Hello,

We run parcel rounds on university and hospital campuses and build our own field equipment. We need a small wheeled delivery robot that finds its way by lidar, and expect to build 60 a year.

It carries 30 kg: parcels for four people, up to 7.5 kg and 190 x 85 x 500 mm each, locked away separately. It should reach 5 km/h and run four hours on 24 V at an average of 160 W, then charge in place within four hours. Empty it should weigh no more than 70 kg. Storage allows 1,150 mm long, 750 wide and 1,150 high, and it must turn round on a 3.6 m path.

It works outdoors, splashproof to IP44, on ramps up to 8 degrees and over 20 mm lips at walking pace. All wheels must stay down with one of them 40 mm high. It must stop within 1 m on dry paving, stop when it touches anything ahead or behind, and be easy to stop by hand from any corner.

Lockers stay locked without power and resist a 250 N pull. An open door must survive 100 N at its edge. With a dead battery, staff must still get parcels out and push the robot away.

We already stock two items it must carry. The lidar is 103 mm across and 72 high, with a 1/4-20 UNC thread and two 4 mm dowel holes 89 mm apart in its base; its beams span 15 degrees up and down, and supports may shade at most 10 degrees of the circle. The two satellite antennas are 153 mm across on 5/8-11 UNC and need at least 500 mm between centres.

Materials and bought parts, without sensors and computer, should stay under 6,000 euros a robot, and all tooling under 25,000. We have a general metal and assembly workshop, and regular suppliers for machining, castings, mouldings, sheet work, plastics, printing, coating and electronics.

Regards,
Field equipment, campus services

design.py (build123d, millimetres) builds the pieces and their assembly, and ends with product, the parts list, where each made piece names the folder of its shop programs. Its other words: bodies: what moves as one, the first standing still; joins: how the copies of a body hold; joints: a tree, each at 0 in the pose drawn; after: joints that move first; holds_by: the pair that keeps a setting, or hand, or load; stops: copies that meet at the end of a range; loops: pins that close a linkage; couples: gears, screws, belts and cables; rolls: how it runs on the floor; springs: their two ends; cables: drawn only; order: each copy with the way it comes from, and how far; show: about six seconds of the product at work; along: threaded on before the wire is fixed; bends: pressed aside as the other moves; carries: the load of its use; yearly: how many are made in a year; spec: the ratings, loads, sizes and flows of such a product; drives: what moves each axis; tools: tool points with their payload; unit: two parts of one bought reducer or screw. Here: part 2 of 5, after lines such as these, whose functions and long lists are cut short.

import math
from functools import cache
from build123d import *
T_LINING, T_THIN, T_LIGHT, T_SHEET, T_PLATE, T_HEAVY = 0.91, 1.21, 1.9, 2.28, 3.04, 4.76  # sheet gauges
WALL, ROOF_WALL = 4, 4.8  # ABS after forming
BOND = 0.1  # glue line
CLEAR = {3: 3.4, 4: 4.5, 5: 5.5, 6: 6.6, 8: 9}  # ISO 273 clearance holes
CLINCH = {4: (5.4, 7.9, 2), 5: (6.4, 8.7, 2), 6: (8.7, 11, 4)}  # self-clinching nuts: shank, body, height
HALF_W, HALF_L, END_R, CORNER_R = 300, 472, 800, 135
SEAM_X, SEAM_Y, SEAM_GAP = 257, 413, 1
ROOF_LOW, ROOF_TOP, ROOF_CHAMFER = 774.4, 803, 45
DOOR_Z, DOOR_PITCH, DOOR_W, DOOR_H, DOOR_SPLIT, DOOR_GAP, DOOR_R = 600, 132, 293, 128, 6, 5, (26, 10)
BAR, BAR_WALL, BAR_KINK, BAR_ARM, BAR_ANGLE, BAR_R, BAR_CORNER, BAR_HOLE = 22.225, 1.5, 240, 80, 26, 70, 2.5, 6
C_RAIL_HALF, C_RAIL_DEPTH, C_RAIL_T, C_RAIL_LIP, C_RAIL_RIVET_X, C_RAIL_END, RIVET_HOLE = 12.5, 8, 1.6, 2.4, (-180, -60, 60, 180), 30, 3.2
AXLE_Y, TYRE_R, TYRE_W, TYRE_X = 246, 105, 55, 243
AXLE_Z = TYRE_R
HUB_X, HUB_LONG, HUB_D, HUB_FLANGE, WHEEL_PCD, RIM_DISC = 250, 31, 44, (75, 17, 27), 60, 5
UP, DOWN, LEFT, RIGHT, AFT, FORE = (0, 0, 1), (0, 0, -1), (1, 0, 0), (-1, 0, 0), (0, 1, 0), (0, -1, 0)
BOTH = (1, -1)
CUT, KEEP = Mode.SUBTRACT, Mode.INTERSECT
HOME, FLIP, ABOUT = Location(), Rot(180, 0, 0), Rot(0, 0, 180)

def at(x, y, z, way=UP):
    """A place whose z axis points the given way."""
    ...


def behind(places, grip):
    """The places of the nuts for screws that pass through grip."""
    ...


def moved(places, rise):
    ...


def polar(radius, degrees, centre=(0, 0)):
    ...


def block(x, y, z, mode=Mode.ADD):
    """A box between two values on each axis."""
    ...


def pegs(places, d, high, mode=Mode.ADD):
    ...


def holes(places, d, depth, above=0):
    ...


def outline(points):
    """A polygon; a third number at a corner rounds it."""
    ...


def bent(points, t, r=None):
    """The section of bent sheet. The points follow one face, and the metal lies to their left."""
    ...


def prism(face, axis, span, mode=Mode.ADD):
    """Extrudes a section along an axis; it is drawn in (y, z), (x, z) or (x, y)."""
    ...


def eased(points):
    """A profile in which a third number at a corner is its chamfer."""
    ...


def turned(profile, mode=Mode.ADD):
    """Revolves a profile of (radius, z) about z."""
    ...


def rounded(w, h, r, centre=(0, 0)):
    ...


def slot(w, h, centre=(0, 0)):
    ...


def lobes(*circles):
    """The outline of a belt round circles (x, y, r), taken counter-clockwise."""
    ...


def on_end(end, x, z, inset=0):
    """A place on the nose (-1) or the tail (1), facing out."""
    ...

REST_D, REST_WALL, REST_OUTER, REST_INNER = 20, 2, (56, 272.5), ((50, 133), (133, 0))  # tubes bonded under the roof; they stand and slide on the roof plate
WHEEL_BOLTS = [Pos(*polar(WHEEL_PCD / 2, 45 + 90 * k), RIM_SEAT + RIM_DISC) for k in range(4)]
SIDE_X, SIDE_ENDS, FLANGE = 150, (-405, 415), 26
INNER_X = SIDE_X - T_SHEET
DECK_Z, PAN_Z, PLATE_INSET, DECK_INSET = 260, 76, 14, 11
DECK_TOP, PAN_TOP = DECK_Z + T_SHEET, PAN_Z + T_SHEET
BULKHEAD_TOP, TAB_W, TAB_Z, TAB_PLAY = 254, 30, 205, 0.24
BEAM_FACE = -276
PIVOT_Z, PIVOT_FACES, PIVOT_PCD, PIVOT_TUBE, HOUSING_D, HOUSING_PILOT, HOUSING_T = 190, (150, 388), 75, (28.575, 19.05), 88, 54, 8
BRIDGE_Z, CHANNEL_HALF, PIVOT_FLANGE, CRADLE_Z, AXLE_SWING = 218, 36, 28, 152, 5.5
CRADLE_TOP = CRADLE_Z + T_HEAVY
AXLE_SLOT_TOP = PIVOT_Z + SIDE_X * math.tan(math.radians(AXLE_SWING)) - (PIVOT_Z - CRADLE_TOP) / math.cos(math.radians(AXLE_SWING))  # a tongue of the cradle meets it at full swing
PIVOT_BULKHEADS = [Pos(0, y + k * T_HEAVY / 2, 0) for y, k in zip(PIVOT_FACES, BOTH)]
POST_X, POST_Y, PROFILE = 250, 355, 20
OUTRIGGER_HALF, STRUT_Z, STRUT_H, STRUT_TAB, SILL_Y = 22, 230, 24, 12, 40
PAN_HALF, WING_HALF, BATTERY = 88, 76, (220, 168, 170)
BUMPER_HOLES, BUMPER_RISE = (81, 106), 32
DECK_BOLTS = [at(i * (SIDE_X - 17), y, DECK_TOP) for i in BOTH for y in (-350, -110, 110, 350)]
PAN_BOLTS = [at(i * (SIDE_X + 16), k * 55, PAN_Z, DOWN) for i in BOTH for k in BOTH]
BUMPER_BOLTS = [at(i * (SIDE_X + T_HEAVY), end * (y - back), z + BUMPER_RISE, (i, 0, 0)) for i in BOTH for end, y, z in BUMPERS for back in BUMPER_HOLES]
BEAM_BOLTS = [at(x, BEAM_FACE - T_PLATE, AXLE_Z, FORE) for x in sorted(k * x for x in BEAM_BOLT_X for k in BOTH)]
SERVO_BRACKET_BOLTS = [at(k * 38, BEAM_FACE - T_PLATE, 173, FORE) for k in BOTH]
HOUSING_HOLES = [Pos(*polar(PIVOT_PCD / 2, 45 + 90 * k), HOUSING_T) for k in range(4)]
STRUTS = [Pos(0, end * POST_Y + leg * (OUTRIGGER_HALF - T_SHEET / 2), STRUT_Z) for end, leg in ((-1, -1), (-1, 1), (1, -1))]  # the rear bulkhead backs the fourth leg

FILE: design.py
def chassis_side():
    low, front = PAN_TOP + 2 * T_SHEET + 2, BEAM_FACE
    prism(bent([(SIDE_X - FLANGE, DECK_Z - T_SHEET), (INNER_X, DECK_Z - T_SHEET), (INNER_X, PAN_TOP), (SIDE_X + FLANGE, PAN_TOP)], T_SHEET), "y", SIDE_ENDS)
    for k in BOTH:
        block((0, HALF_W), (k * WING_HALF, k * HALF_L), (0, low), CUT)
    prism(outline([(front, 0), (-160, 0), (-160, 164, 20), (front, 164, 8)]), "x", (0, HALF_W), CUT)  # front beam and links
    prism(rounded(2 * CHANNEL_HALF, 2 * AXLE_SLOT_TOP, 10, (AXLE_Y, 0)), "x", (0, HALF_W), CUT)  # rear axle
    for y, z, d in ((-340, 172, 56), (-215, 208, 48), (-100, 170, 84), (0, 170, 84), (100, 170, 70), (330, 168, 64)):
        holes([at(SIDE_X, y, z, LEFT)], d, T_SHEET)
    for y, t in ((front - T_PLATE / 2, T_PLATE), *((place.position.Y, T_HEAVY) for place in PIVOT_BULKHEADS)):
        block((INNER_X, SIDE_X), [y + k * (t + TAB_PLAY) / 2 for k in BOTH], [TAB_Z + k * (TAB_W + TAB_PLAY) / 2 for k in BOTH], CUT)
    block((INNER_X, SIDE_X), [AXLE_Y + k * (TAB_W + TAB_PLAY) / 2 for k in BOTH], (BRIDGE_Z - TAB_PLAY / 2, BRIDGE_Z + T_PLATE + TAB_PLAY / 2), CUT)
    for strut in STRUTS:
        block((INNER_X, SIDE_X), [strut.position.Y + k * (T_PLATE + TAB_PLAY) / 2 for k in BOTH], [STRUT_Z + k * (STRUT_TAB + TAB_PLAY) / 2 for k in BOTH], CUT)
    holes(DECK_BOLTS[:4] + BUMPER_BOLTS[:4], CLINCH[6][0], 8)
    holes(PAN_BOLTS[:2], CLINCH[6][0], 8)


def make_left_side():
    with BuildPart() as p:
        chassis_side()
    return p.part


def make_right_side():
    with BuildPart() as p:
        chassis_side()
        mirror(p.part, Plane.YZ, mode=Mode.REPLACE)
    return p.part


def bulkhead_tabs(y):
    block((-SIDE_X, SIDE_X), y, (TAB_Z - TAB_W / 2, TAB_Z + TAB_W / 2))


def make_front_bulkhead():
    y = (BEAM_FACE - T_PLATE, BEAM_FACE)
    with BuildPart() as p:
        block((-INNER_X, INNER_X), y, (85, BULKHEAD_TOP))
        bulkhead_tabs(y)
        holes([at(k * 92, BEAM_FACE, 190, AFT) for k in BOTH], 76, T_PLATE)
        holes(BEAM_BOLTS, CLEAR[8], T_PLATE)
        holes(SERVO_BRACKET_BOLTS, CLEAR[6], T_PLATE)
    return p.part


def make_pivot_bulkhead():
    """Drawn about the middle of its thickness. Its flange bears the axle's thrust, and the slot lets the pivot shaft in from below."""
    y = (-T_HEAVY / 2, T_HEAVY / 2)
    face = at(0, y[0], PIVOT_Z, FORE)
    with BuildPart() as p:
        prism(bent([(y[0] + PIVOT_FLANGE, BULKHEAD_TOP), (y[0], BULKHEAD_TOP), (y[0], 144)], T_HEAVY), "x", (-INNER_X, INNER_X))
        bulkhead_tabs(y)
        holes([face], HOUSING_PILOT + 0.3, T_HEAVY)
        block((-15, 15), y, (0, PIVOT_Z), CUT)
        holes([face * h for h in HOUSING_HOLES], CLINCH[6][0], 20)
        holes([face * Pos(k * 98, 0, 0) for k in BOTH], 60, T_HEAVY)
    return p.part


SPRING_X, BUFFER_X, BUFFER_LONG, CRADLE_HALF, SEAT_T, SEAT_H = 52, 125, 55, 140, 3, 11  # the buffers cushion the second half of the swing
TONGUE_W, TONGUE_X = 44, SIDE_X + 5
SPRING_D, SPRING_WIRE, SPRING_COILS, SPRING_FREE, SPRING_LONG = 32, 3.5, 5, 68, BRIDGE_Z - CRADLE_TOP - 2 * SEAT_T
SEATS = [at(k * SPRING_X, AXLE_Y, z, way) for z, way in ((CRADLE_TOP, UP), (BRIDGE_Z, DOWN)) for k in BOTH]
BUFFERS = [at(k * BUFFER_X, AXLE_Y, BRIDGE_Z, DOWN) for k in BOTH]
AXLE_PAD_X, AXLE_PAD, AXLE_BOLT_Y, AXLE_HOLE, AXLE_TAP, AXLE_PIN, AXLE_PIN_LONG = 100, (22, 52), 17, 20, 17, 6, 16  # on each pad a screw before and behind the tube, and a pin between them
AXLE_BOLTS = [at(i * AXLE_PAD_X, AXLE_Y + k * AXLE_BOLT_Y, CRADLE_TOP) for i in BOTH for k in BOTH]
AXLE_PINS = [at(i * AXLE_PAD_X, AXLE_Y, CRADLE_TOP) for i in BOTH]


def channel(y, low, high, t):
    return bent([(y - CHANNEL_HALF, high), (y - CHANNEL_HALF, low), (y + CHANNEL_HALF, low), (y + CHANNEL_HALF, high)], t)


def make_spring_bridge():
    with BuildPart() as p:
        prism(channel(AXLE_Y, BRIDGE_Z, BULKHEAD_TOP - 6, T_PLATE), "x", (-INNER_X, INNER_X))
        block((-SIDE_X, SIDE_X), (AXLE_Y - TAB_W / 2, AXLE_Y + TAB_W / 2), (BRIDGE_Z, BRIDGE_Z + T_PLATE))
        holes(SEATS[2:], CLINCH[5][0], T_PLATE)
        holes(BUFFERS, CLINCH[6][0], T_PLATE)
    return p.part


def make_outrigger():
    """Carries a post of the upper frame; drawn about that post."""
    root, half = SIDE_X - POST_X, OUTRIGGER_HALF
    with BuildPart() as p:
        prism(bent([(half, -40), (half, 0), (-half, 0), (-half, -40)], T_SHEET), "x", (root, 14))
        prism(outline([(root + 10, -40), (14, -40), (14, -18)]), "y", (-half, half), CUT)
        holes([HOME], CLEAR[6], T_SHEET)
    return p.part


def make_strut():
    """Takes the thrust of two outriggers' legs across the chassis; drawn about its middle."""
    with BuildPart() as p:
        Box(2 * INNER_X, T_PLATE, STRUT_H)
        Box(2 * SIDE_X, T_PLATE, STRUT_TAB)
    return p.part


def make_bumper_bracket():
    face, far = -BAR / 2, -BUMPER_HOLES[1] - 12
    with BuildPart() as p:
        prism(outline([(face, -8), (face, 8), (-38, 8, 10), (-70, BUMPER_RISE + 12, 8), (far, BUMPER_RISE + 12, 8), (far, BUMPER_RISE - 12, 8), (-56, -8, 10)]), "x", (-T_HEAVY / 2, T_HEAVY / 2))
        holes([at(T_HEAVY, -back, BUMPER_RISE, LEFT) for back in BUMPER_HOLES], CLEAR[6], 2 * T_HEAVY)
    return p.part


# ---- Rear axle
COUNTER_Y, MOTOR_Y, GEAR_RATIOS = AXLE_Y + 45, AXLE_Y + 85, (5, 4)
CASE_X, TUBE_END, MOTOR_X, BRAKE_X, ENCODER_X = (-90, -35), 232, 75, 108, 126
SUN_X, CROWN_X, PINION_X = -72, (-62, -51), (-49, -40)  # where the half shafts meet, and the two gear stages
AXLE_BEARINGS = [at(x, AXLE_Y, AXLE_Z, LEFT) for x in (-TUBE_END + 7, CASE_X[0] - 12, CASE_X[1], TUBE_END - 19)]
SHAFT_D, KEY_W, KEY_LONG, STUD_END = 17, 5, 22, 299
HUB_END = HUB_X + HUB_LONG


def across(y, d, span, mode=Mode.ADD):
    """A cylinder parallel to the axle."""
    pegs([at(min(span), y, AXLE_Z, LEFT)], d, abs(span[1] - span[0]), mode)


def make_cradle():
    with BuildPart() as p:
        prism(channel(AXLE_Y, CRADLE_Z, PIVOT_Z + 23, T_HEAVY), "x", (-CRADLE_HALF, CRADLE_HALF))
        for k in BOTH:
            prism(outline([(k * 22, PIVOT_Z + 23), (k * CRADLE_HALF, PIVOT_Z + 23), (k * CRADLE_HALF, CRADLE_Z + 28)]), "y", (0, HALF_L), CUT)
        prism(rounded(2 * TONGUE_X, TONGUE_W, 3, (0, AXLE_Y)), "z", (CRADLE_Z, CRADLE_TOP))  # end stops, in the chassis sides' slots
        pegs([at(0, 0, PIVOT_Z, AFT)], PIVOT_TUBE[0] + 0.3, HALF_L, CUT)
        holes(AXLE_BOLTS, CLEAR[8], T_HEAVY)
        holes(AXLE_PINS, AXLE_PIN, T_HEAVY)
        holes(SEATS[:2], 5, T_HEAVY)
    return p.part


# Spherical plain bearings GE 25 take up the lean of the welded bulkheads. Their inner rings slide on the shaft, so a housing draws off by hand to change the shims that take up the end play
PIVOT_BORE, PIVOT_OUTSIDE, PIVOT_BALL, PIVOT_INNER_W, PIVOT_OUTER_W, PIVOT_SHIM = 25, 42, 35.5, 20, 16, 1.5
JOURNAL, PILOT_LONG, HOUSING_LIP = 22, 3, (38, 3)
PIVOT_MID = PIVOT_OUTER_W / 2 - PILOT_LONG  # a bearing's middle, outside its bulkhead's face
PIVOT_START = PIVOT_FACES[0] - PIVOT_MID + PIVOT_INNER_W / 2
PIVOT_LONG = PIVOT_FACES[1] + PIVOT_MID - PIVOT_INNER_W / 2 - PIVOT_START - PIVOT_SHIM
JOURNAL_R, PIVOT_SEAT_R, PIVOT_SEAT_END = PIVOT_BORE / 2 - 0.015, PIVOT_OUTSIDE / 2 - 0.01, PIVOT_OUTER_W - PILOT_LONG  # f7 and N7
HOUSING_H = PIVOT_SEAT_END + HOUSING_LIP[1]
PIVOT_SHAFT = [(PIVOT_TUBE[1] / 2, -JOURNAL), (JOURNAL_R, -JOURNAL, 0.8), (JOURNAL_R, 0), (PIVOT_TUBE[0] / 2, 0), (PIVOT_TUBE[0] / 2, PIVOT_LONG), (JOURNAL_R, PIVOT_LONG),
               (JOURNAL_R, PIVOT_LONG + JOURNAL, 0.8), (PIVOT_TUBE[1] / 2, PIVOT_LONG + JOURNAL)]
PIVOT_HOUSING = [(HOUSING_LIP[0] / 2, PIVOT_SEAT_END), (PIVOT_SEAT_R, PIVOT_SEAT_END), (PIVOT_SEAT_R, -PILOT_LONG, 0.5), (HOUSING_PILOT / 2, -PILOT_LONG, 0.5), (HOUSING_PILOT / 2, 0), (HOUSING_D / 2, 0, 0.5),
                 (HOUSING_D / 2, HOUSING_T, 0.5), (HOUSING_PILOT / 2, HOUSING_T), (HOUSING_PILOT / 2, HOUSING_H, 1), (HOUSING_LIP[0] / 2, HOUSING_H, 0.5)]
SPRING_SEAT = [(CLEAR[5] / 2, 0), (17, 0), (17, SEAT_T), (12, SEAT_T), (12, SEAT_H, 1), (CLEAR[5] / 2, SEAT_H)]


def make_pivot_shaft():
    with BuildPart() as p:
        turned(eased(PIVOT_SHAFT))
    return p.part


def make_pivot_housing():
    with BuildPart() as p:
        turned(eased(PIVOT_HOUSING))
        holes(HOUSING_HOLES, CLEAR[6], HOUSING_T)
    return p.part


def make_pivot_inner_ring():
    with BuildPart() as p:
        Sphere(PIVOT_BALL / 2)
        Cylinder(PIVOT_BALL, PIVOT_INNER_W, mode=KEEP)
        Cylinder(PIVOT_BORE / 2, PIVOT_INNER_W, mode=CUT)
    return p.part


def make_pivot_outer_ring():  # with its PTFE lining and its two seals
    with BuildPart() as p:
        Cylinder(PIVOT_OUTSIDE / 2, PIVOT_OUTER_W)
        chamfer(p.edges().filter_by(GeomType.CIRCLE), 0.6)
        Sphere(PIVOT_BALL / 2 + 0.03, mode=CUT)
    return p.part


def make_spring_seat():
    with BuildPart() as p:
        turned(eased(SPRING_SEAT))
    return p.part


def make_axle_spring():
    return ring(SPRING_D - 2 * SPRING_WIRE, SPRING_D, SPRING_LONG)


def make_buffer():
    with BuildPart() as p:
        turned([(0, -10), (3, -10), (3, 0), (12.5, 0), (12.5, BUFFER_LONG, 2), (0, BUFFER_LONG)])
    return p.part


def make_axle_case():
    with BuildPart() as p:
        prism(slot(MOTOR_Y - AXLE_Y + 88, 88, ((AXLE_Y + MOTOR_Y) / 2, AXLE_Z)), "x", CASE_X)
        across(AXLE_Y, 50, (-TUBE_END, TUBE_END))
        for k in BOTH:
            prism(rounded(*AXLE_PAD, 3, (k * AXLE_PAD_X, AXLE_Y)), "z", (AXLE_Z, CRADLE_Z))  # mounting pads
            across(AXLE_Y, 42, (k * (TUBE_END - 19), k * TUBE_END), CUT)
        across(AXLE_Y, 30, (-TUBE_END, TUBE_END), CUT)
        across(AXLE_Y, 42, (CASE_X[0] - 12, CASE_X[1] + 12), CUT)
        for y, d in ((AXLE_Y, 79), (COUNTER_Y, 68), (MOTOR_Y, 24)):
            across(y, d, (CASE_X[0] + 4, CASE_X[1] - 4), CUT)
        across(COUNTER_Y, 10.06, (CASE_X[0] + 1, CASE_X[1] - 1), CUT)
        across(MOTOR_Y, 12.06, (CASE_X[1] - 5, CASE_X[1]), CUT)
        holes(AXLE_BOLTS, 8, T_HEAVY + AXLE_HOLE)
        holes(AXLE_PINS, AXLE_PIN, AXLE_PIN_LONG + 2)
    return p.part


def half_shaft(start):
    turned(eased([(0, start), (9.98, start), (9.98, HUB_X), (SHAFT_D / 2 - 0.01, HUB_X), (SHAFT_D / 2 - 0.01, HUB_END - 0.5, 0.5), (5, HUB_END - 0.5), (5, STUD_END, 0.8), (0, STUD_END)]))
    block((SHAFT_D / 2 - 3, SHAFT_D), (-KEY_W / 2, KEY_W / 2), (HUB_X + 4, HUB_X + 4 + KEY_LONG), CUT)


def make_left_half_shaft():
    with BuildPart() as p:
        half_shaft(CROWN_X[0])
        turned([(0, SUN_X), (10.02, SUN_X), (10.02, SUN_X - 13), (22, SUN_X - 13), (28, SUN_X - 4), (28, CROWN_X[0]), (37.4, CROWN_X[0]), (37.4, CROWN_X[1]), (0, CROWN_X[1])])  # differential and crown wheel
    return p.part


def make_right_half_shaft():
    with BuildPart() as p:
        half_shaft(0.1 - SUN_X)
    return p.part


def make_counter_gear():
    with BuildPart() as p:
        across(COUNTER_Y, 10, (CASE_X[0] + 1.1, CASE_X[1] - 1.1))
        across(COUNTER_Y, 14.8, (CROWN_X[0], PINION_X[0]))
        across(COUNTER_Y, 63.8, PINION_X)
    return p.part


def make_drive_rotor():
    with BuildPart() as p:
        across(MOTOR_Y, 12, (PINION_X[0], ENCODER_X - 4))
        across(MOTOR_Y, 15.8, PINION_X)
        across(MOTOR_Y, 40, (CASE_X[1] + 18, MOTOR_X - 18))
    return p.part


DRIVE_GLANDS = [(MOTOR_X - 40, MOTOR_Y, AXLE_Z + 48), ((MOTOR_X + BRAKE_X) / 2, MOTOR_Y, AXLE_Z + 41), ((BRAKE_X + ENCODER_X) / 2, MOTOR_Y, AXLE_Z + 29)]
RELEASE_LUG, RELEASE_LEVER = (MOTOR_X + 3, MOTOR_Y + 60, AXLE_Z), (BRAKE_X - 10, BRAKE_X - 6)
FREEWHEEL_X, FREEWHEEL_Y = (RELEASE_LUG[0] + 3, RELEASE_LEVER[0] - 5), (MOTOR_Y + 35, MOTOR_Y + 54)
FREEWHEEL_GLAND = (sum(FREEWHEEL_X) / 2, sum(FREEWHEEL_Y) / 2, AXLE_Z + 16)
FREEWHEEL_RUNS = (225, 170)  # heights of the switch's lead: across under the deck, then aft well below the rear strut


def make_drive_stator():
    with BuildPart() as p:
        across(MOTOR_Y, 80, (CASE_X[1], MOTOR_X))
        across(MOTOR_Y, 41, (CASE_X[1] + 12, MOTOR_X - 12), CUT)
        across(MOTOR_Y, 12.06, (CASE_X[1], MOTOR_X), CUT)
        pegs([at(*DRIVE_GLANDS[0], DOWN)], 18, 12)
    return p.part


def make_drive_brake():
    with BuildPart() as p:
        across(MOTOR_Y, 70, (MOTOR_X, BRAKE_X))
        across(MOTOR_Y, 12.2, (MOTOR_X, BRAKE_X), CUT)
        pegs([at(*DRIVE_GLANDS[1], DOWN)], 10, 8)
        block(RELEASE_LEVER, (MOTOR_Y + 30, MOTOR_Y + 66), (AXLE_Z - 6, AXLE_Z + 6))  # hand release
        block((RELEASE_LUG[0], RELEASE_LUG[0] + 3), (MOTOR_Y + 30, MOTOR_Y + 66), (AXLE_Z - 6, AXLE_Z + 6))  # stop for its Bowden cable
        across(RELEASE_LUG[1], 2, (RELEASE_LUG[0], RELEASE_LEVER[1]))
    return p.part


def make_freewheel_switch():
    """On the brake's cable stop. The hand release drives its plunger in and forces both break contacts open before the brake lets go."""
    with BuildPart() as p:
        block(FREEWHEEL_X, FREEWHEEL_Y, (AXLE_Z - 10, AXLE_Z + 10))
        across(FREEWHEEL_GLAND[1], 4, (FREEWHEEL_X[1], RELEASE_LEVER[0] - 0.5))
        pegs([at(*FREEWHEEL_GLAND, DOWN)], 7, 7)
    return p.part


def make_drive_encoder():
    with BuildPart() as p:
        across(MOTOR_Y, 46, (BRAKE_X, ENCODER_X))
        across(MOTOR_Y, 12.2, (BRAKE_X, ENCODER_X - 3), CUT)
        pegs([at(*DRIVE_GLANDS[2], DOWN)], 10, 8)
    return p.part


def make_axle_seal():
    """Radial shaft seal 20 x 42 x 7, drawn with its lip free."""
    with BuildPart() as p:
        turned([(21, 0), (21, 7), (11, 7), (9.4, 2), (9.4, 0.5), (11.4, 0.5), (12.4, 5.5), (19, 5.5), (19, 0)])
    return p.part


def make_key():
    with BuildPart() as p:
        block((SHAFT_D / 2 - 3, SHAFT_D / 2 + 2), (-KEY_W / 2, KEY_W / 2), (HUB_X + 4, HUB_X + 4 + KEY_LONG))
    return p.part


HUB_OUTSIDE = [(HUB_D / 2, 0, 1), (HUB_D / 2, HUB_FLANGE[1]), (HUB_FLANGE[0] / 2, HUB_FLANGE[1], 0.5), (HUB_FLANGE[0] / 2, HUB_FLANGE[2], 0.5), (HUB_D / 2, HUB_FLANGE[2]), (HUB_D / 2, HUB_LONG, 0.8)]
REAR_HUB = [*HUB_OUTSIDE, (SHAFT_D / 2, HUB_LONG, 0.4), (SHAFT_D / 2, 0, 0.4)]
WHEEL_BEARING_W, HUB_SEAT = 11, 17.49  # N7 seats for 6202 bearings
FRONT_HUB = [*HUB_OUTSIDE, (HUB_SEAT, HUB_LONG, 0.5), (HUB_SEAT, HUB_LONG - WHEEL_BEARING_W), (15, HUB_LONG - WHEEL_BEARING_W), (15, WHEEL_BEARING_W), (HUB_SEAT, WHEEL_BEARING_W), (HUB_SEAT, 0, 0.5)]
HUB_HOLES = moved(WHEEL_BOLTS, -HUB_X - RIM_DISC)
KEYWAY_TO = SHAFT_D / 2 + 2.3


def make_rear_hub():
    with BuildPart() as p:
        turned(eased(REAR_HUB))
        holes(HUB_HOLES, 6, 10)
        block((0, KEYWAY_TO), (-KEY_W / 2, KEY_W / 2), (0, HUB_LONG), CUT)
    return p.part


def make_front_hub():
    with BuildPart() as p:
        turned(eased(FRONT_HUB))
        holes(HUB_HOLES, 6, 10)
    return p.part


# ---- Front axle and steering
KINGPIN_X, ARM_SEAT, KNUCKLE_X, KNUCKLE_W, KNUCKLE_R, FORK_R, WEB_END = 215, 24, (-14, 30), 32, 4, 18, 219
# The kingpin clamps a sleeve with a recessed thrust washer pressed on each end; the knuckle turns on that sleeve in two flanged plain bushes, free of the nut's force
# The fork is wider than that stack. Slotted shims, chosen to fill what the bends leave, go in under it before the nut is tightened
KINGPIN_LONG, KINGPIN_HOLE, SLEEVE_D, SLEEVE_LONG, BUSH_FLANGE, END_PLAY, FORK_SHIM = 100, 8.2, 12, 65, (20, 1), 0.2, 1.5
THRUST_D, THRUST_T, THRUST_RECESS, THRUST_BORE = 24, 3, 1.5, 8.4
THRUST_Z = SLEEVE_LONG / 2 - THRUST_RECESS
KNUCKLE_H, FORK_HALF = 2 * (THRUST_Z - BUSH_FLANGE[1]) - END_PLAY, THRUST_Z + THRUST_T
FORK_GRIP = 2 * (FORK_HALF + T_HEAVY) + FORK_SHIM
THRUST_WASHER = [(SLEEVE_D / 2 - 0.03, 0, 0.2), (THRUST_D / 2, 0, 0.3), (THRUST_D / 2, THRUST_T, 1), (THRUST_BORE / 2, THRUST_T, 0.4), (THRUST_BORE / 2, THRUST_RECESS), (SLEEVE_D / 2 - 0.03, THRUST_RECESS)]  # 0.03 tight on the sleeve
BUSH_D, BUSH_LONG, STUB_D, STUB_IN, ARM_TAP, LEAD_IN = 14, 17, 16, 20, 14, 0.4
STUB_PIN, STUB_PIN_X, STUB_COLLAR, STUB_GROOVE = 4, 16, 5, (12, 4.2)  # the pin lies across a groove, so the stub axle goes in at any angle
ARM_PILOT, PILOT_PLAY, ARM_PIN, ARM_PIN_DEPTH, CRANK_PIN, PIN_LONG = 24, 0.1, 5, 9, 4, 12  # a pilot and a spring pin carry each lever's torque
ARM_FIT, CRANK_FIT, LINK_FIT, PILOT_FIT = 6.2, 4.2, 8.1, 8.2  # close holes, drilled in a jig
ARM_LONG, CRANK_LONG, BALL_W, ROD_END_LONG, ROD_IN, ROD_D = 70, 50, 12, 36, 13, 8
ACKERMANN = math.degrees(math.atan2(KINGPIN_X, 2 * AXLE_Y))  # the arms point at the middle of the rear axle
ARM_TIP = polar(ARM_LONG, 90 + ACKERMANN)
LINK_X, LINK_Y = KINGPIN_X + ARM_TIP[0], ARM_TIP[1] - AXLE_Y
ARM_Z = AXLE_Z + ARM_SEAT
TIE_Z, DRAG_Z, CRANK_Z = ARM_Z - BALL_W / 2, ARM_Z + T_HEAVY + BALL_W / 2, ARM_Z + T_HEAVY + BALL_W
SERVO_Y, SERVO_Z, SERVO_HOLES, OUTPUT_PCD = LINK_Y - CRANK_LONG, 155, 47, 22
SERVO_LIP = 32  # the bracket ends this far behind the servo's axis, so the nut on the crank passes it up to both stops
KNUCKLES = [Pos(k * KINGPIN_X, -AXLE_Y, AXLE_Z) * (HOME if k > 0 else ABOUT) for k in BOTH]
ARMS = [Pos(k * KINGPIN_X, -AXLE_Y, ARM_Z + T_HEAVY / 2) * Rot(0, 180 * (k < 0), 0) for k in BOTH]
ARM_HOLES, ARM_PIN_HOLE = [Pos(23, k * 9, ARM_SEAT) for k in BOTH], Pos(23, 0, ARM_SEAT)
KNUCKLE_ENDS = [p * turn for p in KNUCKLES for turn in (HOME, FLIP)]
KINGPINS = [p * FLIP * Pos(0, 0, FORK_HALF + FORK_SHIM + T_HEAVY) for p in KNUCKLES]
FORK_SHIMS = [Pos(k * KINGPIN_X, -AXLE_Y, AXLE_Z - FORK_HALF - FORK_SHIM) for k in BOTH]
ROD_ENDS = [Pos(x, LINK_Y, z) * turn for x, z, turn in ((LINK_X, TIE_Z, ABOUT), (-LINK_X, TIE_Z, HOME), (LINK_X, DRAG_Z, ABOUT), (0, DRAG_Z, HOME))]
TIE_LONG, DRAG_LONG = round(2 * (LINK_X - ROD_END_LONG + ROD_IN)), round(LINK_X - 2 * (ROD_END_LONG - ROD_IN))
SERVO_BOLTS = [at(i * SERVO_HOLES / 2, SERVO_Y + k * SERVO_HOLES / 2, SERVO_Z, DOWN) for i in BOTH for k in BOTH]
CRANK_BOLTS = [at(*polar(OUTPUT_PCD / 2, 45 + 90 * k, (0, SERVO_Y)), CRANK_Z, DOWN) for k in range(4)]
CRANK_PIN_HOLE = at(0, SERVO_Y + OUTPUT_PCD / 2, CRANK_Z, DOWN)
CRANK_R, STEERING_LOCK = (18.5, 10), 33
STOP_ANGLE = math.degrees(math.asin((CRANK_R[0] - CRANK_R[1]) / CRANK_LONG)) - STEERING_LOCK - 2  # the crank's flank meets a screw's head 2 degrees past full lock
STOP_AT = polar(37, 90 + STOP_ANGLE, polar(CRANK_R[0] + 6.5, STOP_ANGLE))
LOCK_STOPS = [at(k * STOP_AT[0], SERVO_Y + STOP_AT[1], SERVO_Z, DOWN) for k in BOTH]
STUB_PIN_HOLE = at(STUB_PIN_X, KNUCKLE_W / 2, -(STUB_GROOVE[0] + STUB_PIN) / 2 - 0.1, AFT)
GROOVE_Z = [STUB_PIN_X - KNUCKLE_X[1] - STUB_COLLAR - k * STUB_GROOVE[1] / 2 for k in BOTH]
SERVO_PLUG = (0, SERVO_Y + 38, 195)
STUB_AXLE = [(0, -STUB_IN - STUB_COLLAR), (STUB_D / 2 + 0.015, -STUB_IN - STUB_COLLAR, 0.8),
             (STUB_D / 2 + 0.015, GROOVE_Z[0]), (STUB_GROOVE[0] / 2, GROOVE_Z[0]), (STUB_GROOVE[0] / 2, GROOVE_Z[1]), (STUB_D / 2 + 0.015, GROOVE_Z[1]),
             (STUB_D / 2 + 0.015, -STUB_COLLAR), (10, -STUB_COLLAR), (10, 0), (7.495, 0), (7.495, HUB_LONG - 0.5, 0.5),
             (3.9, HUB_LONG - 0.5), (3.9, HUB_LONG + 2.5), (5, HUB_LONG + 2.5), (5, STUD_END - HUB_X, 1), (0, STUD_END - HUB_X)]  # 0.03 tight in the knuckle; g6 for 6202 bearings; M10, tightened to 20 N m
BEARING_SPACER = [(7.6, 0), (10, 0, 0.3), (10, HUB_LONG - 2 * WHEEL_BEARING_W, 0.3), (7.6, HUB_LONG - 2 * WHEEL_BEARING_W)]


def make_front_beam():
    """Its web runs out to the kingpins."""
    top, low, lip = AXLE_Z + FORK_HALF + T_HEAVY, AXLE_Z - FORK_HALF - FORK_SHIM - T_HEAVY, -AXLE_Y + FORK_R
    heel, eye = (WEB_END, BEAM_FACE + 2 * T_HEAVY + 0.5), polar(FORK_R, -50, (KINGPIN_X, -AXLE_Y))
    half = [(WEB_END, BEAM_FACE), heel, eye, (KINGPIN_X, -AXLE_Y)]
    with BuildPart() as trim:
        prism(slot(2 * (KINGPIN_X + FORK_R), 2 * FORK_R, (0, -AXLE_Y)), "z", (low, top))
        prism(outline([*half, *[(-x, y) for x, y in half[::-1]]]), "z", (low, top))
    with BuildPart() as p:
        prism(bent([(lip, top), (BEAM_FACE, top), (BEAM_FACE, low), (lip, low)], T_HEAVY), "x", (-HALF_W, HALF_W))
        add(trim.part, mode=KEEP)
        prism(outline([(-205, lip), (-150, BEAM_FACE + 26, 30), (150, BEAM_FACE + 26, 30), (205, lip)]), "z", (low, top), CUT)  # lighter, and room for the crank's screws
        holes(KINGPINS, KINGPIN_HOLE, top - low)
        holes(BEAM_BOLTS, CLEAR[8], 10)
        holes([at(x, BEAM_FACE, AXLE_Z, FORE) for x in (-78, 0, 78)], 32, T_HEAVY)
    return p.part


def make_knuckle():
    with BuildPart() as p:
        prism(rounded(KNUCKLE_X[1] - KNUCKLE_X[0], KNUCKLE_W, KNUCKLE_R, (sum(KNUCKLE_X) / 2, 0)), "z", (-KNUCKLE_H / 2, ARM_SEAT))
        pegs([HOME], ARM_PILOT - PILOT_PLAY, KNUCKLE_H / 2)
        holes([at(0, 0, KNUCKLE_H / 2)], BUSH_D, KNUCKLE_H)
        holes([at(KNUCKLE_X[1], 0, 0, LEFT)], STUB_D, STUB_IN + 1)
        holes(ARM_HOLES, 6, ARM_TAP)
        holes([ARM_PIN_HOLE], ARM_PIN, ARM_PIN_DEPTH)
        chamfer([e for e in p.edges().filter_by(GeomType.CIRCLE) if abs(e.radius - BUSH_D / 2) < 0.01 or abs(e.radius - STUB_D / 2) < 0.01 and e.center().X > KNUCKLE_X[1] - 1], LEAD_IN)
        holes([STUB_PIN_HOLE], STUB_PIN, KNUCKLE_W)
    return p.part


def make_thrust_washer():
    """z = 0 is the face that a bush's flange runs on; the large chamfer leads it into the fork."""
    with BuildPart() as p:
        turned(eased(THRUST_WASHER))
    return p.part


def make_fork_shim():
    with BuildPart() as p:
        pegs([HOME], THRUST_D, FORK_SHIM)
        prism(slot(THRUST_BORE, THRUST_D + THRUST_BORE, (0, -THRUST_D / 2)), "z", (0, FORK_SHIM), CUT)
    return p.part


def make_stub_axle():
    with BuildPart() as p:
        turned(eased(STUB_AXLE))
    return p.part


def make_bearing_spacer():
    with BuildPart() as p:
        turned(eased(BEARING_SPACER))
    return p.part


def make_steering_arm():
    with BuildPart() as p:
        prism(lobes((0, 0, 20), (23, -9, 8), (23, 9, 8), (*ARM_TIP, 10)), "z", (-T_HEAVY / 2, T_HEAVY / 2))
        holes([at(0, 0, T_HEAVY)], ARM_PILOT, 2 * T_HEAVY)
        holes(ARM_HOLES, ARM_FIT, KNUCKLE_H)
        holes([ARM_PIN_HOLE], ARM_PIN, KNUCKLE_H)
        holes([at(*ARM_TIP, T_HEAVY)], LINK_FIT, 2 * T_HEAVY)
    return p.part


def make_crank():
    with BuildPart() as p:
        prism(lobes((0, SERVO_Y, CRANK_R[0]), (0, LINK_Y, CRANK_R[1])), "z", (CRANK_Z, CRANK_Z + T_HEAVY))
        pegs([at(0, SERVO_Y, CRANK_Z)], PILOT_FIT, T_HEAVY, CUT)  # on the servo's pilot
        pegs([at(0, LINK_Y, CRANK_Z)], LINK_FIT, T_HEAVY, CUT)
        holes(CRANK_BOLTS, CRANK_FIT, T_HEAVY)
        holes([CRANK_PIN_HOLE], CRANK_PIN, T_HEAVY)
    return p.part


def make_servo_bracket():
    with BuildPart() as p:
        prism(bent([(BEAM_FACE, 195), (BEAM_FACE, SERVO_Z), (SERVO_Y + SERVO_LIP, SERVO_Z)], T_PLATE), "x", (-50, 50))
        holes([at(0, SERVO_Y, SERVO_Z, DOWN)], 38, T_PLATE)
        holes(SERVO_BOLTS, CLEAR[5], T_PLATE)
        holes(LOCK_STOPS, CLEAR[8], T_PLATE)
        holes(SERVO_BRACKET_BOLTS, CLINCH[6][0], 2 * T_PLATE)
    return p.part


def make_servo():
    low = SERVO_Z + T_PLATE
    with BuildPart() as p:
        prism(rounded(60, 60, 6, (0, SERVO_Y)), "z", (low, low + 48))
        pegs([at(0, SERVO_Y, low)], 56, 92)
        pegs([at(*SERVO_PLUG, FORE)], 16, 9)
        pegs([at(0, SERVO_Y, low)], 20.06, 20, CUT)
        holes(SERVO_BOLTS, 5, 15)
    return p.part


def make_servo_output():
    low = CRANK_Z + T_HEAVY
    with BuildPart() as p:
        pegs([at(0, SERVO_Y, low)], 34, SERVO_Z + T_PLATE - low - 0.1)
        pegs([at(0, SERVO_Y, low)], 20, SERVO_Z + T_PLATE - low + 19.9)
        pegs([at(0, SERVO_Y, low, DOWN)], 8, 3)
        holes(CRANK_BOLTS, 4, 12)
        holes([CRANK_PIN_HOLE], CRANK_PIN, PIN_LONG + 1)
    return p.part


def make_rod_end():
    with BuildPart() as p:
        Cylinder(12, 9)
        pegs([at(9, 0, 0, LEFT)], 11.4, ROD_END_LONG - 9)
        Sphere(8.03, mode=CUT)
        holes([at(ROD_END_LONG, 0, 0, LEFT)], 8, 17)
    return p.part


def make_rod_ball():
    with BuildPart() as p:
        Sphere(8)
        Cylinder(9, BALL_W, mode=KEEP)
        Cylinder(4.01, BALL_W, mode=CUT)
    return p.part


def steering_rod(long):
    turned(eased([(0, -long / 2), (ROD_D / 2, -long / 2, 0.5), (ROD_D / 2, long / 2, 0.5), (0, long / 2)]))


def make_tie_rod():
    with BuildPart() as p:
        steering_rod(TIE_LONG)
    return p.part


def make_drag_link():
    with BuildPart() as p:
        steering_rod(DRAG_LONG)
    return p.part


# ---- Battery
STRAP_W, STRAP_FOOT, STRAP_WINDOW, PAD_T = 130, 28, (84, 136), 3
STRAP_X, STRAP_TOP = BATTERY[0] / 2 + 0.5, PAN_TOP + BATTERY[2] + 2
STRAP_BOLTS = [at(i * (STRAP_X + 18), k * 48, PAN_TOP + T_SHEET) for i in BOTH for k in BOTH]
BATTERY_PAD = (BATTERY[0] - 20, 40, 3)
BATTERY_PLUG = (-62, BATTERY[1] / 2 + 12, 205)
CHARGE_PLUG = (*BATTERY_PLUG[:2], 180)


def make_battery():
    w, long, high = BATTERY
    with BuildPart() as p:
        prism(rounded(w, long, 8), "z", (PAN_TOP, PAN_TOP + high))
        chamfer(p.edges().group_by(Axis.Z)[0], 3)
        block((BATTERY_PLUG[0] - 18, BATTERY_PLUG[0] + 18), (0, BATTERY_PLUG[1]), (BATTERY_PLUG[2] - 8, BATTERY_PLUG[2] + 8))
        pegs([at(*CHARGE_PLUG, FORE)], 16, 14)
    return p.part


def make_battery_strap():
    x, foot = STRAP_X, STRAP_X + STRAP_FOOT
    with BuildPart() as p:
        prism(bent([(-foot, PAN_TOP), (-x, PAN_TOP), (-x, STRAP_TOP), (x, STRAP_TOP), (x, PAN_TOP), (foot, PAN_TOP)], T_SHEET), "y", (-STRAP_W / 2, STRAP_W / 2))
        holes(STRAP_BOLTS, CLEAR[5], T_SHEET)
        prism(rounded(*STRAP_WINDOW, 15, (0, (PAN_TOP + STRAP_TOP) / 2)), "x", (-foot, foot), CUT)
    return p.part


def make_battery_pad():  # squeezed to 2 mm
    with BuildPart() as p:
        prism(rounded(*BATTERY_PAD), "z", (STRAP_TOP - PAD_T, STRAP_TOP))
    return p.part


# ---- Shell brackets: z points out of the shell, y along the bonded leg, and the origin is on the outer corner
# Every tab lies under a plate. A shell is pushed up until its pegs stand in the plates, and two screws from below keep it there.
BRACKET_W, BRACKET_LEG, BRACKET_TAB, BRACKET_HOLE = 30, 19, 34, 22
PEG_D, PEG_LONG, PEG_SLOT, PEG_GAP, SHELL_DROP = 5, 8, (6, 12), 2, 4.4  # the slots run along the shell
EAR_X, EAR_Y, EAR_Z, EAR_W, EAR_WEB, EAR_FOOT = 265, 270, 305, 30, 20, 46
EARS = [Pos(i * EAR_X, k * EAR_Y, 0) * (HOME if k > 0 else ABOUT) for i in BOTH for k in BOTH]
EAR_HOLES = [at(k * 8, EAR_FOOT - 10, DECK_TOP + T_LIGHT) for k in BOTH]
EAR_BOLTS = [p * h for p in EARS for h in EAR_HOLES]
SHELF_Z = [DOOR_Z + k * DOOR_PITCH for k in (-1, 0, 1)]
SPACER_H = 35
ROOF_PLATE_Z = SHELF_Z[2] + T_THIN / 2 + SPACER_H
ROOF_PLATE_TOP = ROOF_PLATE_Z + T_SHEET
REST_LONG = ROOF_TOP - ROOF_WALL - ROOF_PLATE_TOP


def upright(place, rising):
    """Turns a place on a shell so that its y axis points up or down."""
    return place if (Plane(place).y_dir.Z > 0) == rising else place * ABOUT

def side_brackets(k):
    spots = [(y, ROOF_PLATE_Z - PEG_GAP) for y in (-280, 0, 280)] + [(y, DECK_Z - PEG_GAP) for y in (-80, 80)]
    spots += [(y, EAR_Z - PEG_GAP) for y in (-EAR_Y, EAR_Y)] + [(i * SILL_Y, PAN_Z - T_LIGHT) for i in BOTH]
    return [upright(at(k * (HALF_W - WALL - BOND), y, z, (k, 0, 0)), z < PAN_Z) for y, z in spots]


def under_tab(place):
    return at(*((place * Pos(0, T_LIGHT / 2, -BRACKET_HOLE)).position - Vector(0, 0, T_LIGHT / 2)), DOWN)


END_BRACKETS = [upright(on_end(end, k * x, z, inset + 0.2), False) for end, x, z, inset in
                ((-1, 150, ROOF_PLATE_Z - PEG_GAP, 2 * WALL + BOND), (-1, 180, DECK_Z, WALL), (1, 180, ROOF_PLATE_Z - PEG_GAP, WALL), (1, 180, DECK_Z, WALL)) for k in BOTH]
BRACKETS = side_brackets(1) + side_brackets(-1) + END_BRACKETS
SCREWED = (8, 9, 17, 18, 21, 22, 25, 26)
PEGGED = [n for n in range(1, len(BRACKETS) + 1) if n not in SCREWED]
SHELL_BOLTS, PEGS = ([under_tab(BRACKETS[n - 1]) for n in numbers] for numbers in (SCREWED, PEGGED))
SHELL_NUTS = behind(SHELL_BOLTS[:4], 2 * T_LIGHT) + behind(SHELL_BOLTS[4:], T_LIGHT + T_SHEET)


def peg_holes(z):
    """In the plate whose underside is at z."""
    for x, y, _ in (p.position for p in PEGS if 0 < z - p.position.Z < PEG_LONG):
        prism(slot(*PEG_SLOT[::1 if abs(x) > SEAM_X else -1], (x, y)), "z", (z, z + T_SHEET), CUT)


def make_shell_ear():
    """Stands on the deck and holds a side shell in above a wheel arch; y = 0 is its peg."""
    peg_x = HALF_W - WALL - BOND - BRACKET_HOLE - EAR_X
    with BuildPart() as p:
        prism(bent([(-12, EAR_Z), (EAR_WEB, EAR_Z), (EAR_WEB, DECK_TOP), (EAR_FOOT, DECK_TOP)], T_LIGHT), "x", (-EAR_W / 2, EAR_W / 2))
        for k in BOTH:  # one for each side of the robot
            prism(slot(*PEG_SLOT, (k * peg_x, 0)), "z", (EAR_Z, EAR_Z + T_LIGHT), CUT)
        holes(EAR_HOLES, CLEAR[4], T_LIGHT)
    return p.part


def make_shell_bracket():
    with BuildPart() as p:
        prism(bent([(0, -BRACKET_TAB), (0, 0), (BRACKET_LEG, 0)][::-1], T_LIGHT), "x", (-BRACKET_W / 2, BRACKET_W / 2))
        holes([at(0, 0, -BRACKET_HOLE, FORE)], PEG_D, T_LIGHT)
    return p.part


def make_peg():
    """A self-clinching stud; its head lies flush in the tab."""
    with BuildPart() as p:
        turned(eased([(0, 0), (PEG_D / 2, 0), (PEG_D / 2, PEG_LONG, 0.6), (0, PEG_LONG)]))
    return p.part


def make_sill_arm():
    """A gusset on a chassis side that carries a side shell; y = 0 is its screw."""
    tip, web, heel = HALF_W - PLATE_INSET, 13, PAN_Z + 2 * T_LIGHT
    span = (web - T_LIGHT, web)
    with BuildPart() as p:
        prism(bent([(-10, PAN_Z), (web, PAN_Z), (web, heel + 1)], T_LIGHT), "x", (tip - 26, tip))
        prism(outline([(SIDE_X, 96), (tip - 26, heel), (tip, heel), (tip, 96), (SIDE_X + 8, 240), (SIDE_X, 240)]), "y", span)
        prism(outline([(SIDE_X + 14, 109, 6), (tip - 24, 96, 6), (SIDE_X + 14, 208, 6)]), "y", span, CUT)
        holes([Pos(0, -SILL_Y, 0) * SHELL_BOLTS[0]], CLINCH[4][0], 2 * T_LIGHT)
    return p.part


def make_belly_pan():
    with BuildPart() as p:
        prism(bent([(-PAN_HALF, PAN_Z + 24), (-PAN_HALF, PAN_Z), (PAN_HALF, PAN_Z), (PAN_HALF, PAN_Z + 24)], T_SHEET), "x", (-140, 140))
        prism(rounded(2 * (SIDE_X + FLANGE), 2 * WING_HALF, 10), "z", (PAN_Z, PAN_TOP))
        holes(PAN_BOLTS, CLEAR[6], T_SHEET)
        holes(STRAP_BOLTS, CLINCH[5][0], 5)
    return p.part


LINER_T, LINER_X, LINER_HALF, LINER_LOW = 2, (182, 272), 142, 112
LINERS = [Pos(0, j * AXLE_Y, DECK_Z) * (HOME if i > 0 else ABOUT) for j in (-1, 1) for i in BOTH]
LINER_HOLES = [at(x, 0, -LINER_T, DOWN) for x in (200, 255)]
LINER_BOLTS = [p * h for p in LINERS for h in LINER_HOLES]


def make_arch_liner():
    drop, low = (LINER_HALF - 30) * math.tan(math.radians(35)), LINER_LOW - DECK_Z
    with BuildPart() as p:
        prism(bent([(LINER_HALF, low), (LINER_HALF, -drop), (30, 0), (-30, 0), (-LINER_HALF, -drop), (-LINER_HALF, low)], LINER_T, 20), "x", LINER_X)
        holes(LINER_HOLES, CLEAR[4], LINER_T)
    return p.part


# ---- Upper frame
RAIL_Z = (SHELF_Z[0] - (T_THIN + PROFILE) / 2, SHELF_Z[2] + (T_THIN + PROFILE) / 2)
CROSS_Z, LOCKER_BOLT_Y, HINGE_BOLT_Z, PROFILE_BORE, PROFILE_TAP = 432, 296, 22, 5, 18
POST_LONG, RAIL_LONG, CROSS_LONG = ROOF_PLATE_Z - DECK_TOP, 2 * POST_Y - PROFILE, 2 * POST_X - PROFILE
POSTS = [Pos(i * POST_X, k * POST_Y, DECK_TOP) for i in BOTH for k in BOTH]
RAILS = [at(i * POST_X, -RAIL_LONG / 2, z, AFT) for z in RAIL_Z for i in BOTH]
CROSS_RAILS = [at(-CROSS_LONG / 2, k * POST_Y, CROSS_Z, LEFT) for k in BOTH]
RAIL_BOLTS = [at(i * POST_X, k * (POST_Y + PROFILE / 2), z, (0, k, 0)) for z in RAIL_Z for i in BOTH for k in BOTH]
RAIL_BOLTS += [at(i * (POST_X + PROFILE / 2), k * POST_Y, CROSS_Z, (i, 0, 0)) for i in BOTH for k in BOTH]
FOOT_BOLTS = [p * Pos(0, 0, -2 * T_SHEET) * FLIP for p in POSTS]
HEAD_BOLTS = moved(POSTS, POST_LONG + T_SHEET)
LOCKER_BOLTS = [at(i * POST_X, k * LOCKER_BOLT_Y, z + way[2] * PROFILE / 2, way) for z, way in zip(RAIL_Z, (DOWN, UP)) for i in BOTH for k in BOTH]
DOOR_LEVELS = [DOOR_Z + k * DOOR_PITCH / 2 for k in BOTH]
SLOT = [(10, -10), (10, -3), (8.2, -3), (8.2, -5.5), (6.6, -5.5), (4, -2.9), (4, 2.9), (6.6, 5.5), (8.2, 5.5), (8.2, 3), (10, 3)]  # one side of the 20 mm profile with 6 mm slots
PROFILE_OUTLINE = [((x, y), (-y, x), (-x, -y), (y, -x))[k] for k in range(4) for x, y in SLOT]
POST_HOLES = [(at(0, PROFILE / 2, z - DECK_TOP, AFT), CLEAR[6]) for z in RAIL_Z] + [(at(PROFILE / 2, 0, CROSS_Z - DECK_TOP, LEFT), CLEAR[6])]
POST_HOLES += [(at(0, PROFILE / 2, z + k * HINGE_BOLT_Z - DECK_TOP, AFT), CLEAR[5]) for z in DOOR_LEVELS for k in BOTH]
RAIL_HOLES = [(at(0, PROFILE / 2, RAIL_LONG / 2 + k * LOCKER_BOLT_Y, AFT), CLEAR[5]) for k in BOTH]


def profile(long, cross_holes=()):
    prism(outline(PROFILE_OUTLINE), "z", (0, long))
    pegs([HOME], PROFILE_BORE, long, CUT)
    holes([FLIP, Pos(0, 0, long)], 6, PROFILE_TAP)
    for place, d in cross_holes:
        holes([place], d, PROFILE)


def make_post():
    with BuildPart() as p:
        profile(POST_LONG, POST_HOLES)
    return p.part


def make_rail():
    with BuildPart() as p:
        profile(RAIL_LONG, RAIL_HOLES)
    return p.part


def make_cross_rail():
    with BuildPart() as p:
        profile(CROSS_LONG)
    return p.part


# ---- Lockers
LINER_FACE, DOOR_PLATE_Y, DOOR_PLATE_H, DOOR_PLATE_R, TAPE_W, GASKET_GAP = HALF_W - WALL, (4, 291), 116, 12, 20, 4.2
LINER_BACK = LINER_FACE - T_HEAVY
FACE_X, FACE_HALF, FACE_Z, BACK_X, SHELF_HALF, SHELF_LIP = LINER_BACK - GASKET_GAP, 314, (450, 748), -276, 305, 17
SHELF_FRONT = FACE_X - T_SHEET
CELL_Y, WALL_FLANGE, WALL_H, OPENING = (31, 262), 20, DOOR_PITCH - T_THIN, (218, 98)
CELL_MID = sum(CELL_Y) / 2
SEALED_Y, LATCH_WINDOW = (12, CELL_MID + OPENING[0] / 2), (13, CELL_Y[0] - 0.4, 62)  # the gasket goes round both the opening and the latch's window
GASKET_MID, GASKET = sum(SEALED_Y) / 2, [(SEALED_Y[1] - SEALED_Y[0] + 2 * lap, OPENING[1] + 2 * lap, 7 + lap) for lap in (7, 1)]  # outside and inside: width, height, corner
RIVET_X, RIVET_Y, EDGE_RIVET_Y, WIRE_WAY = {1: (-220, 0, 196), -1: (-190, -30, 140)}, (CELL_Y[0] - 15, CELL_Y[1] + 15), (-282, 0, 282), (170, 18)  # a wall's two flanges have their rivets staggered
GUN_NOTCH = 24  # the rivet gun's nose passes one flange here, to reach the other
DOORS = [Pos(0, 0, z) * turn for turn in (HOME, FLIP) for z in DOOR_LEVELS]  # rear upper, rear lower, front upper, front lower
WALL_RIVETS = [[at(x, k * y, z + side * (WALL_H / 2) + (T_THIN if side > 0 else T_LINING)) for k in BOTH for x in RIVET_X[k * side] for y in RIVET_Y]
               for z in DOOR_LEVELS[::-1] for side in (-1, 1)]  # from below: the foot and head of the lower walls, then of the upper ones
SHELF_RIVETS, MIDDLE_RIVETS = WALL_RIVETS[0] + WALL_RIVETS[3], WALL_RIVETS[1] + WALL_RIVETS[2]
FACE_RIVETS = [at(FACE_X, y, z - 10, LEFT) for y in EDGE_RIVET_Y for z in SHELF_Z]
BACK_RIVETS = [at(BACK_X - T_LINING, y, z - 10, RIGHT) for y in EDGE_RIVET_Y for z in SHELF_Z]
SPACER_XY = [(k * 70, 0) for k in BOTH] + [(i * REST_OUTER[0], k * REST_OUTER[1]) for i in BOTH for k in BOTH]
SPACERS = [at(*xy, ROOF_PLATE_Z - SPACER_H) for xy in SPACER_XY]  # they stand the roof plate on the lockers' walls, under the lidar and beside the antennas
LATCH_X, LATCH_Y, STRIKER_Y, BOLT_X = (213, 284), (14, CELL_Y[0] - T_LINING), 20, (265.2, 273)
STRIKER_HALF, STRIKER_BEND, STRIKER_FOOT = 10, 6, 53
STRIKER_HOLES = [at(LINER_FACE, y, 0, LEFT) for y in (35, 46)]
CLAW_PIVOT, CLAW_SWING, CLAW_LIFT = (243, 7.5), 20, 6  # the gasket's load runs through the claw's pivot, and neither opens nor jams it
LATCH_HOLES = [at(226, CELL_Y[0], k * 18, AFT) for k in BOTH]
NECK_R, NECK_Z, NECK_T, EYE_R, PIN_D, DOOR_SWING = (33, 51), 38, 7.94, 6, 5, 100
HINGE_X, HINGE_Y, KNEE_R = FACE_X - EYE_R, 321, (NECK_R[1] - NECK_R[0]) / 2
ARM_ANGLE = 270 - DOOR_SWING - math.degrees(math.asin((KNEE_R - EYE_R) / (NECK_R[0] + KNEE_R)))  # the gooseneck's arm, door shut; open, its edge lies on the stop strip
NECK_BUSH_D, NECK_BUSH_LONG, NECK_FLANGE, DOOR_PLAY = 7, 8, (11, 1), 0.5  # at each gooseneck
CHEEK_Z = NECK_Z + DOOR_PLAY + NECK_FLANGE[1] + T_PLATE
NECKS = [Pos(0, 0, k * (NECK_Z - NECK_T / 2)) for k in BOTH]
NECK_SCREW, NECK_SCREW_LONG, NECK_PIN, NECK_PIN_D = at(LINER_FACE, HINGE_Y - NECK_R[1] + 5, 0, LEFT), 16, at(LINER_FACE, HINGE_Y - NECK_R[0] - 4, 0, LEFT), 3  # the screw draws the root down, and the pin keeps it square
NECK_TAP, SUNK_HEAD = 14, 8.96  # ISO 10642 M4
GOOSENECKS = [p * neck for p in DOORS for neck in NECKS]
WIPER_Y, WIPER_HALF, WIPER_T, WIPER_SLOT = (CELL_Y[1] + 1.5, 291.5), 13, 4, 6
STRIP_Y, STRIP_HALF, SILL_SEAL, JAMB_SEAL = (292, FACE_HALF), DOOR_PITCH / 2 - 0.2, (10, 12), (6, 8)  # the seals' width and free thickness
STRIP_HOLES = [at(FACE_X + T_PLATE, 304, k * 18, LEFT) for k in BOTH]
STRIP_BOLTS = [p * h for p in DOORS for h in STRIP_HOLES]
HINGE_HOLES = [at(POST_X, POST_Y + PROFILE / 2, k * HINGE_BOLT_Z, AFT) for k in BOTH]
HINGE_PINS = [Pos(HINGE_X, k * HINGE_Y, z + CHEEK_Z) for k in BOTH for z in DOOR_LEVELS]
NECK_BUSHES = [p * at(HINGE_X, HINGE_Y, k * NECK_Z, (0, 0, k)) for p in DOORS for k in BOTH]
COIL_R, COIL_WIRE, COIL_TURNS, COIL_PITCH, HOOK_R, HOOK_LONG, HOOK_AT, HOOK_HOLE = 3.8, 1.2, 9, 1.3, 2.4, 4, 22, 2
NECK_HOLES = [((HINGE_X, HINGE_Y), NECK_BUSH_D), (polar(HOOK_AT, ARM_ANGLE - 1, (HINGE_X, HINGE_Y)), HOOK_HOLE)]  # for the bush and the spring's hook


def make_shelf():
    top = T_THIN / 2
    with BuildPart() as p:
        prism(bent([(SHELF_FRONT, top - SHELF_LIP), (SHELF_FRONT, top), (BACK_X, top), (BACK_X, top - SHELF_LIP)], T_THIN), "y", (-SHELF_HALF, SHELF_HALF))
        holes([Pos(0, 0, -SHELF_Z[1]) * r for r in MIDDLE_RIVETS + FACE_RIVETS[1::3] + BACK_RIVETS[1::3]], RIVET_HOLE, 4)
        holes([at(b.position.X, b.position.Y, top) for b in LOCKER_BOLTS[:4]], CLINCH[5][0], T_THIN)
        holes([at(WIRE_WAY[0], 0, top)], WIRE_WAY[1], T_THIN)
        holes(moved(SPACERS, -SHELF_Z[2]), CLINCH[4][0], T_THIN)
    return p.part


def locker_wall(y, way, rivet_y):
    half, tip = WALL_H / 2, y + way * WALL_FLANGE
    prism(bent([(tip, half), (y, half), (y, -half), (tip, -half)][::way], T_LINING), "x", (BACK_X + 3, SHELF_FRONT - 3))
    for k in BOTH:
        holes([at(x, rivet_y, k * half, (0, 0, k)) for x in RIVET_X[k]], RIVET_HOLE, T_LINING)
        for x in RIVET_X[-k]:
            prism(rounded(GUN_NOTCH, 2 * (WALL_FLANGE - 4.5), 4, (x, tip)), "z", (k * half - T_LINING, k * half + T_LINING), CUT)


def make_inner_wall():
    with BuildPart() as p:
        locker_wall(CELL_Y[0], -1, RIVET_Y[0])
        holes(LATCH_HOLES, CLEAR[4], T_LINING)
    return p.part


def make_outer_wall():
    with BuildPart() as p:
        locker_wall(CELL_Y[1], 1, RIVET_Y[1])
        holes([at(k * REST_OUTER[0], REST_OUTER[1], WALL_H / 2) for k in BOTH], CLINCH[4][1] + 1.6, WALL_H)  # room for the roof spacers' nuts
    return p.part


def make_locker_back():
    with BuildPart() as p:
        prism(rounded(2 * SHELF_HALF, SHELF_Z[2] - FACE_Z[0], 4, (0, (SHELF_Z[2] + FACE_Z[0]) / 2)), "x", (BACK_X - T_LINING, BACK_X))
        holes(BACK_RIVETS, RIVET_HOLE, T_LINING)
    return p.part


def make_face_frame():
    """Green; it shows in the gaps round the doors."""
    x, (near, far, high) = (SHELF_FRONT, FACE_X), LATCH_WINDOW
    with BuildPart() as p:
        prism(rounded(2 * FACE_HALF, FACE_Z[1] - FACE_Z[0], 6, (0, sum(FACE_Z) / 2)), "x", x)
        for z in DOOR_LEVELS:
            for k in BOTH:
                prism(rounded(*OPENING, 8, (k * CELL_MID, z)), "x", x, CUT)
                prism(rounded(far - near, high, 1.5, (k * (near + far) / 2, z)), "x", x, CUT)  # the striker goes in here, and the latch comes out
                for side in BOTH:  # for a gooseneck and the bracket's cheek; the stop strip and a wiper close it
                    prism(rounded(60, 15, 3, (k * (HINGE_Y - NECK_R[1] + 27), z + side * (CHEEK_Z + 1 - 7.5))), "x", x, CUT)
        holes(FACE_RIVETS, RIVET_HOLE, T_SHEET)
        holes(STRIP_BOLTS, CLINCH[4][0], T_PLATE + T_SHEET)
    return p.part
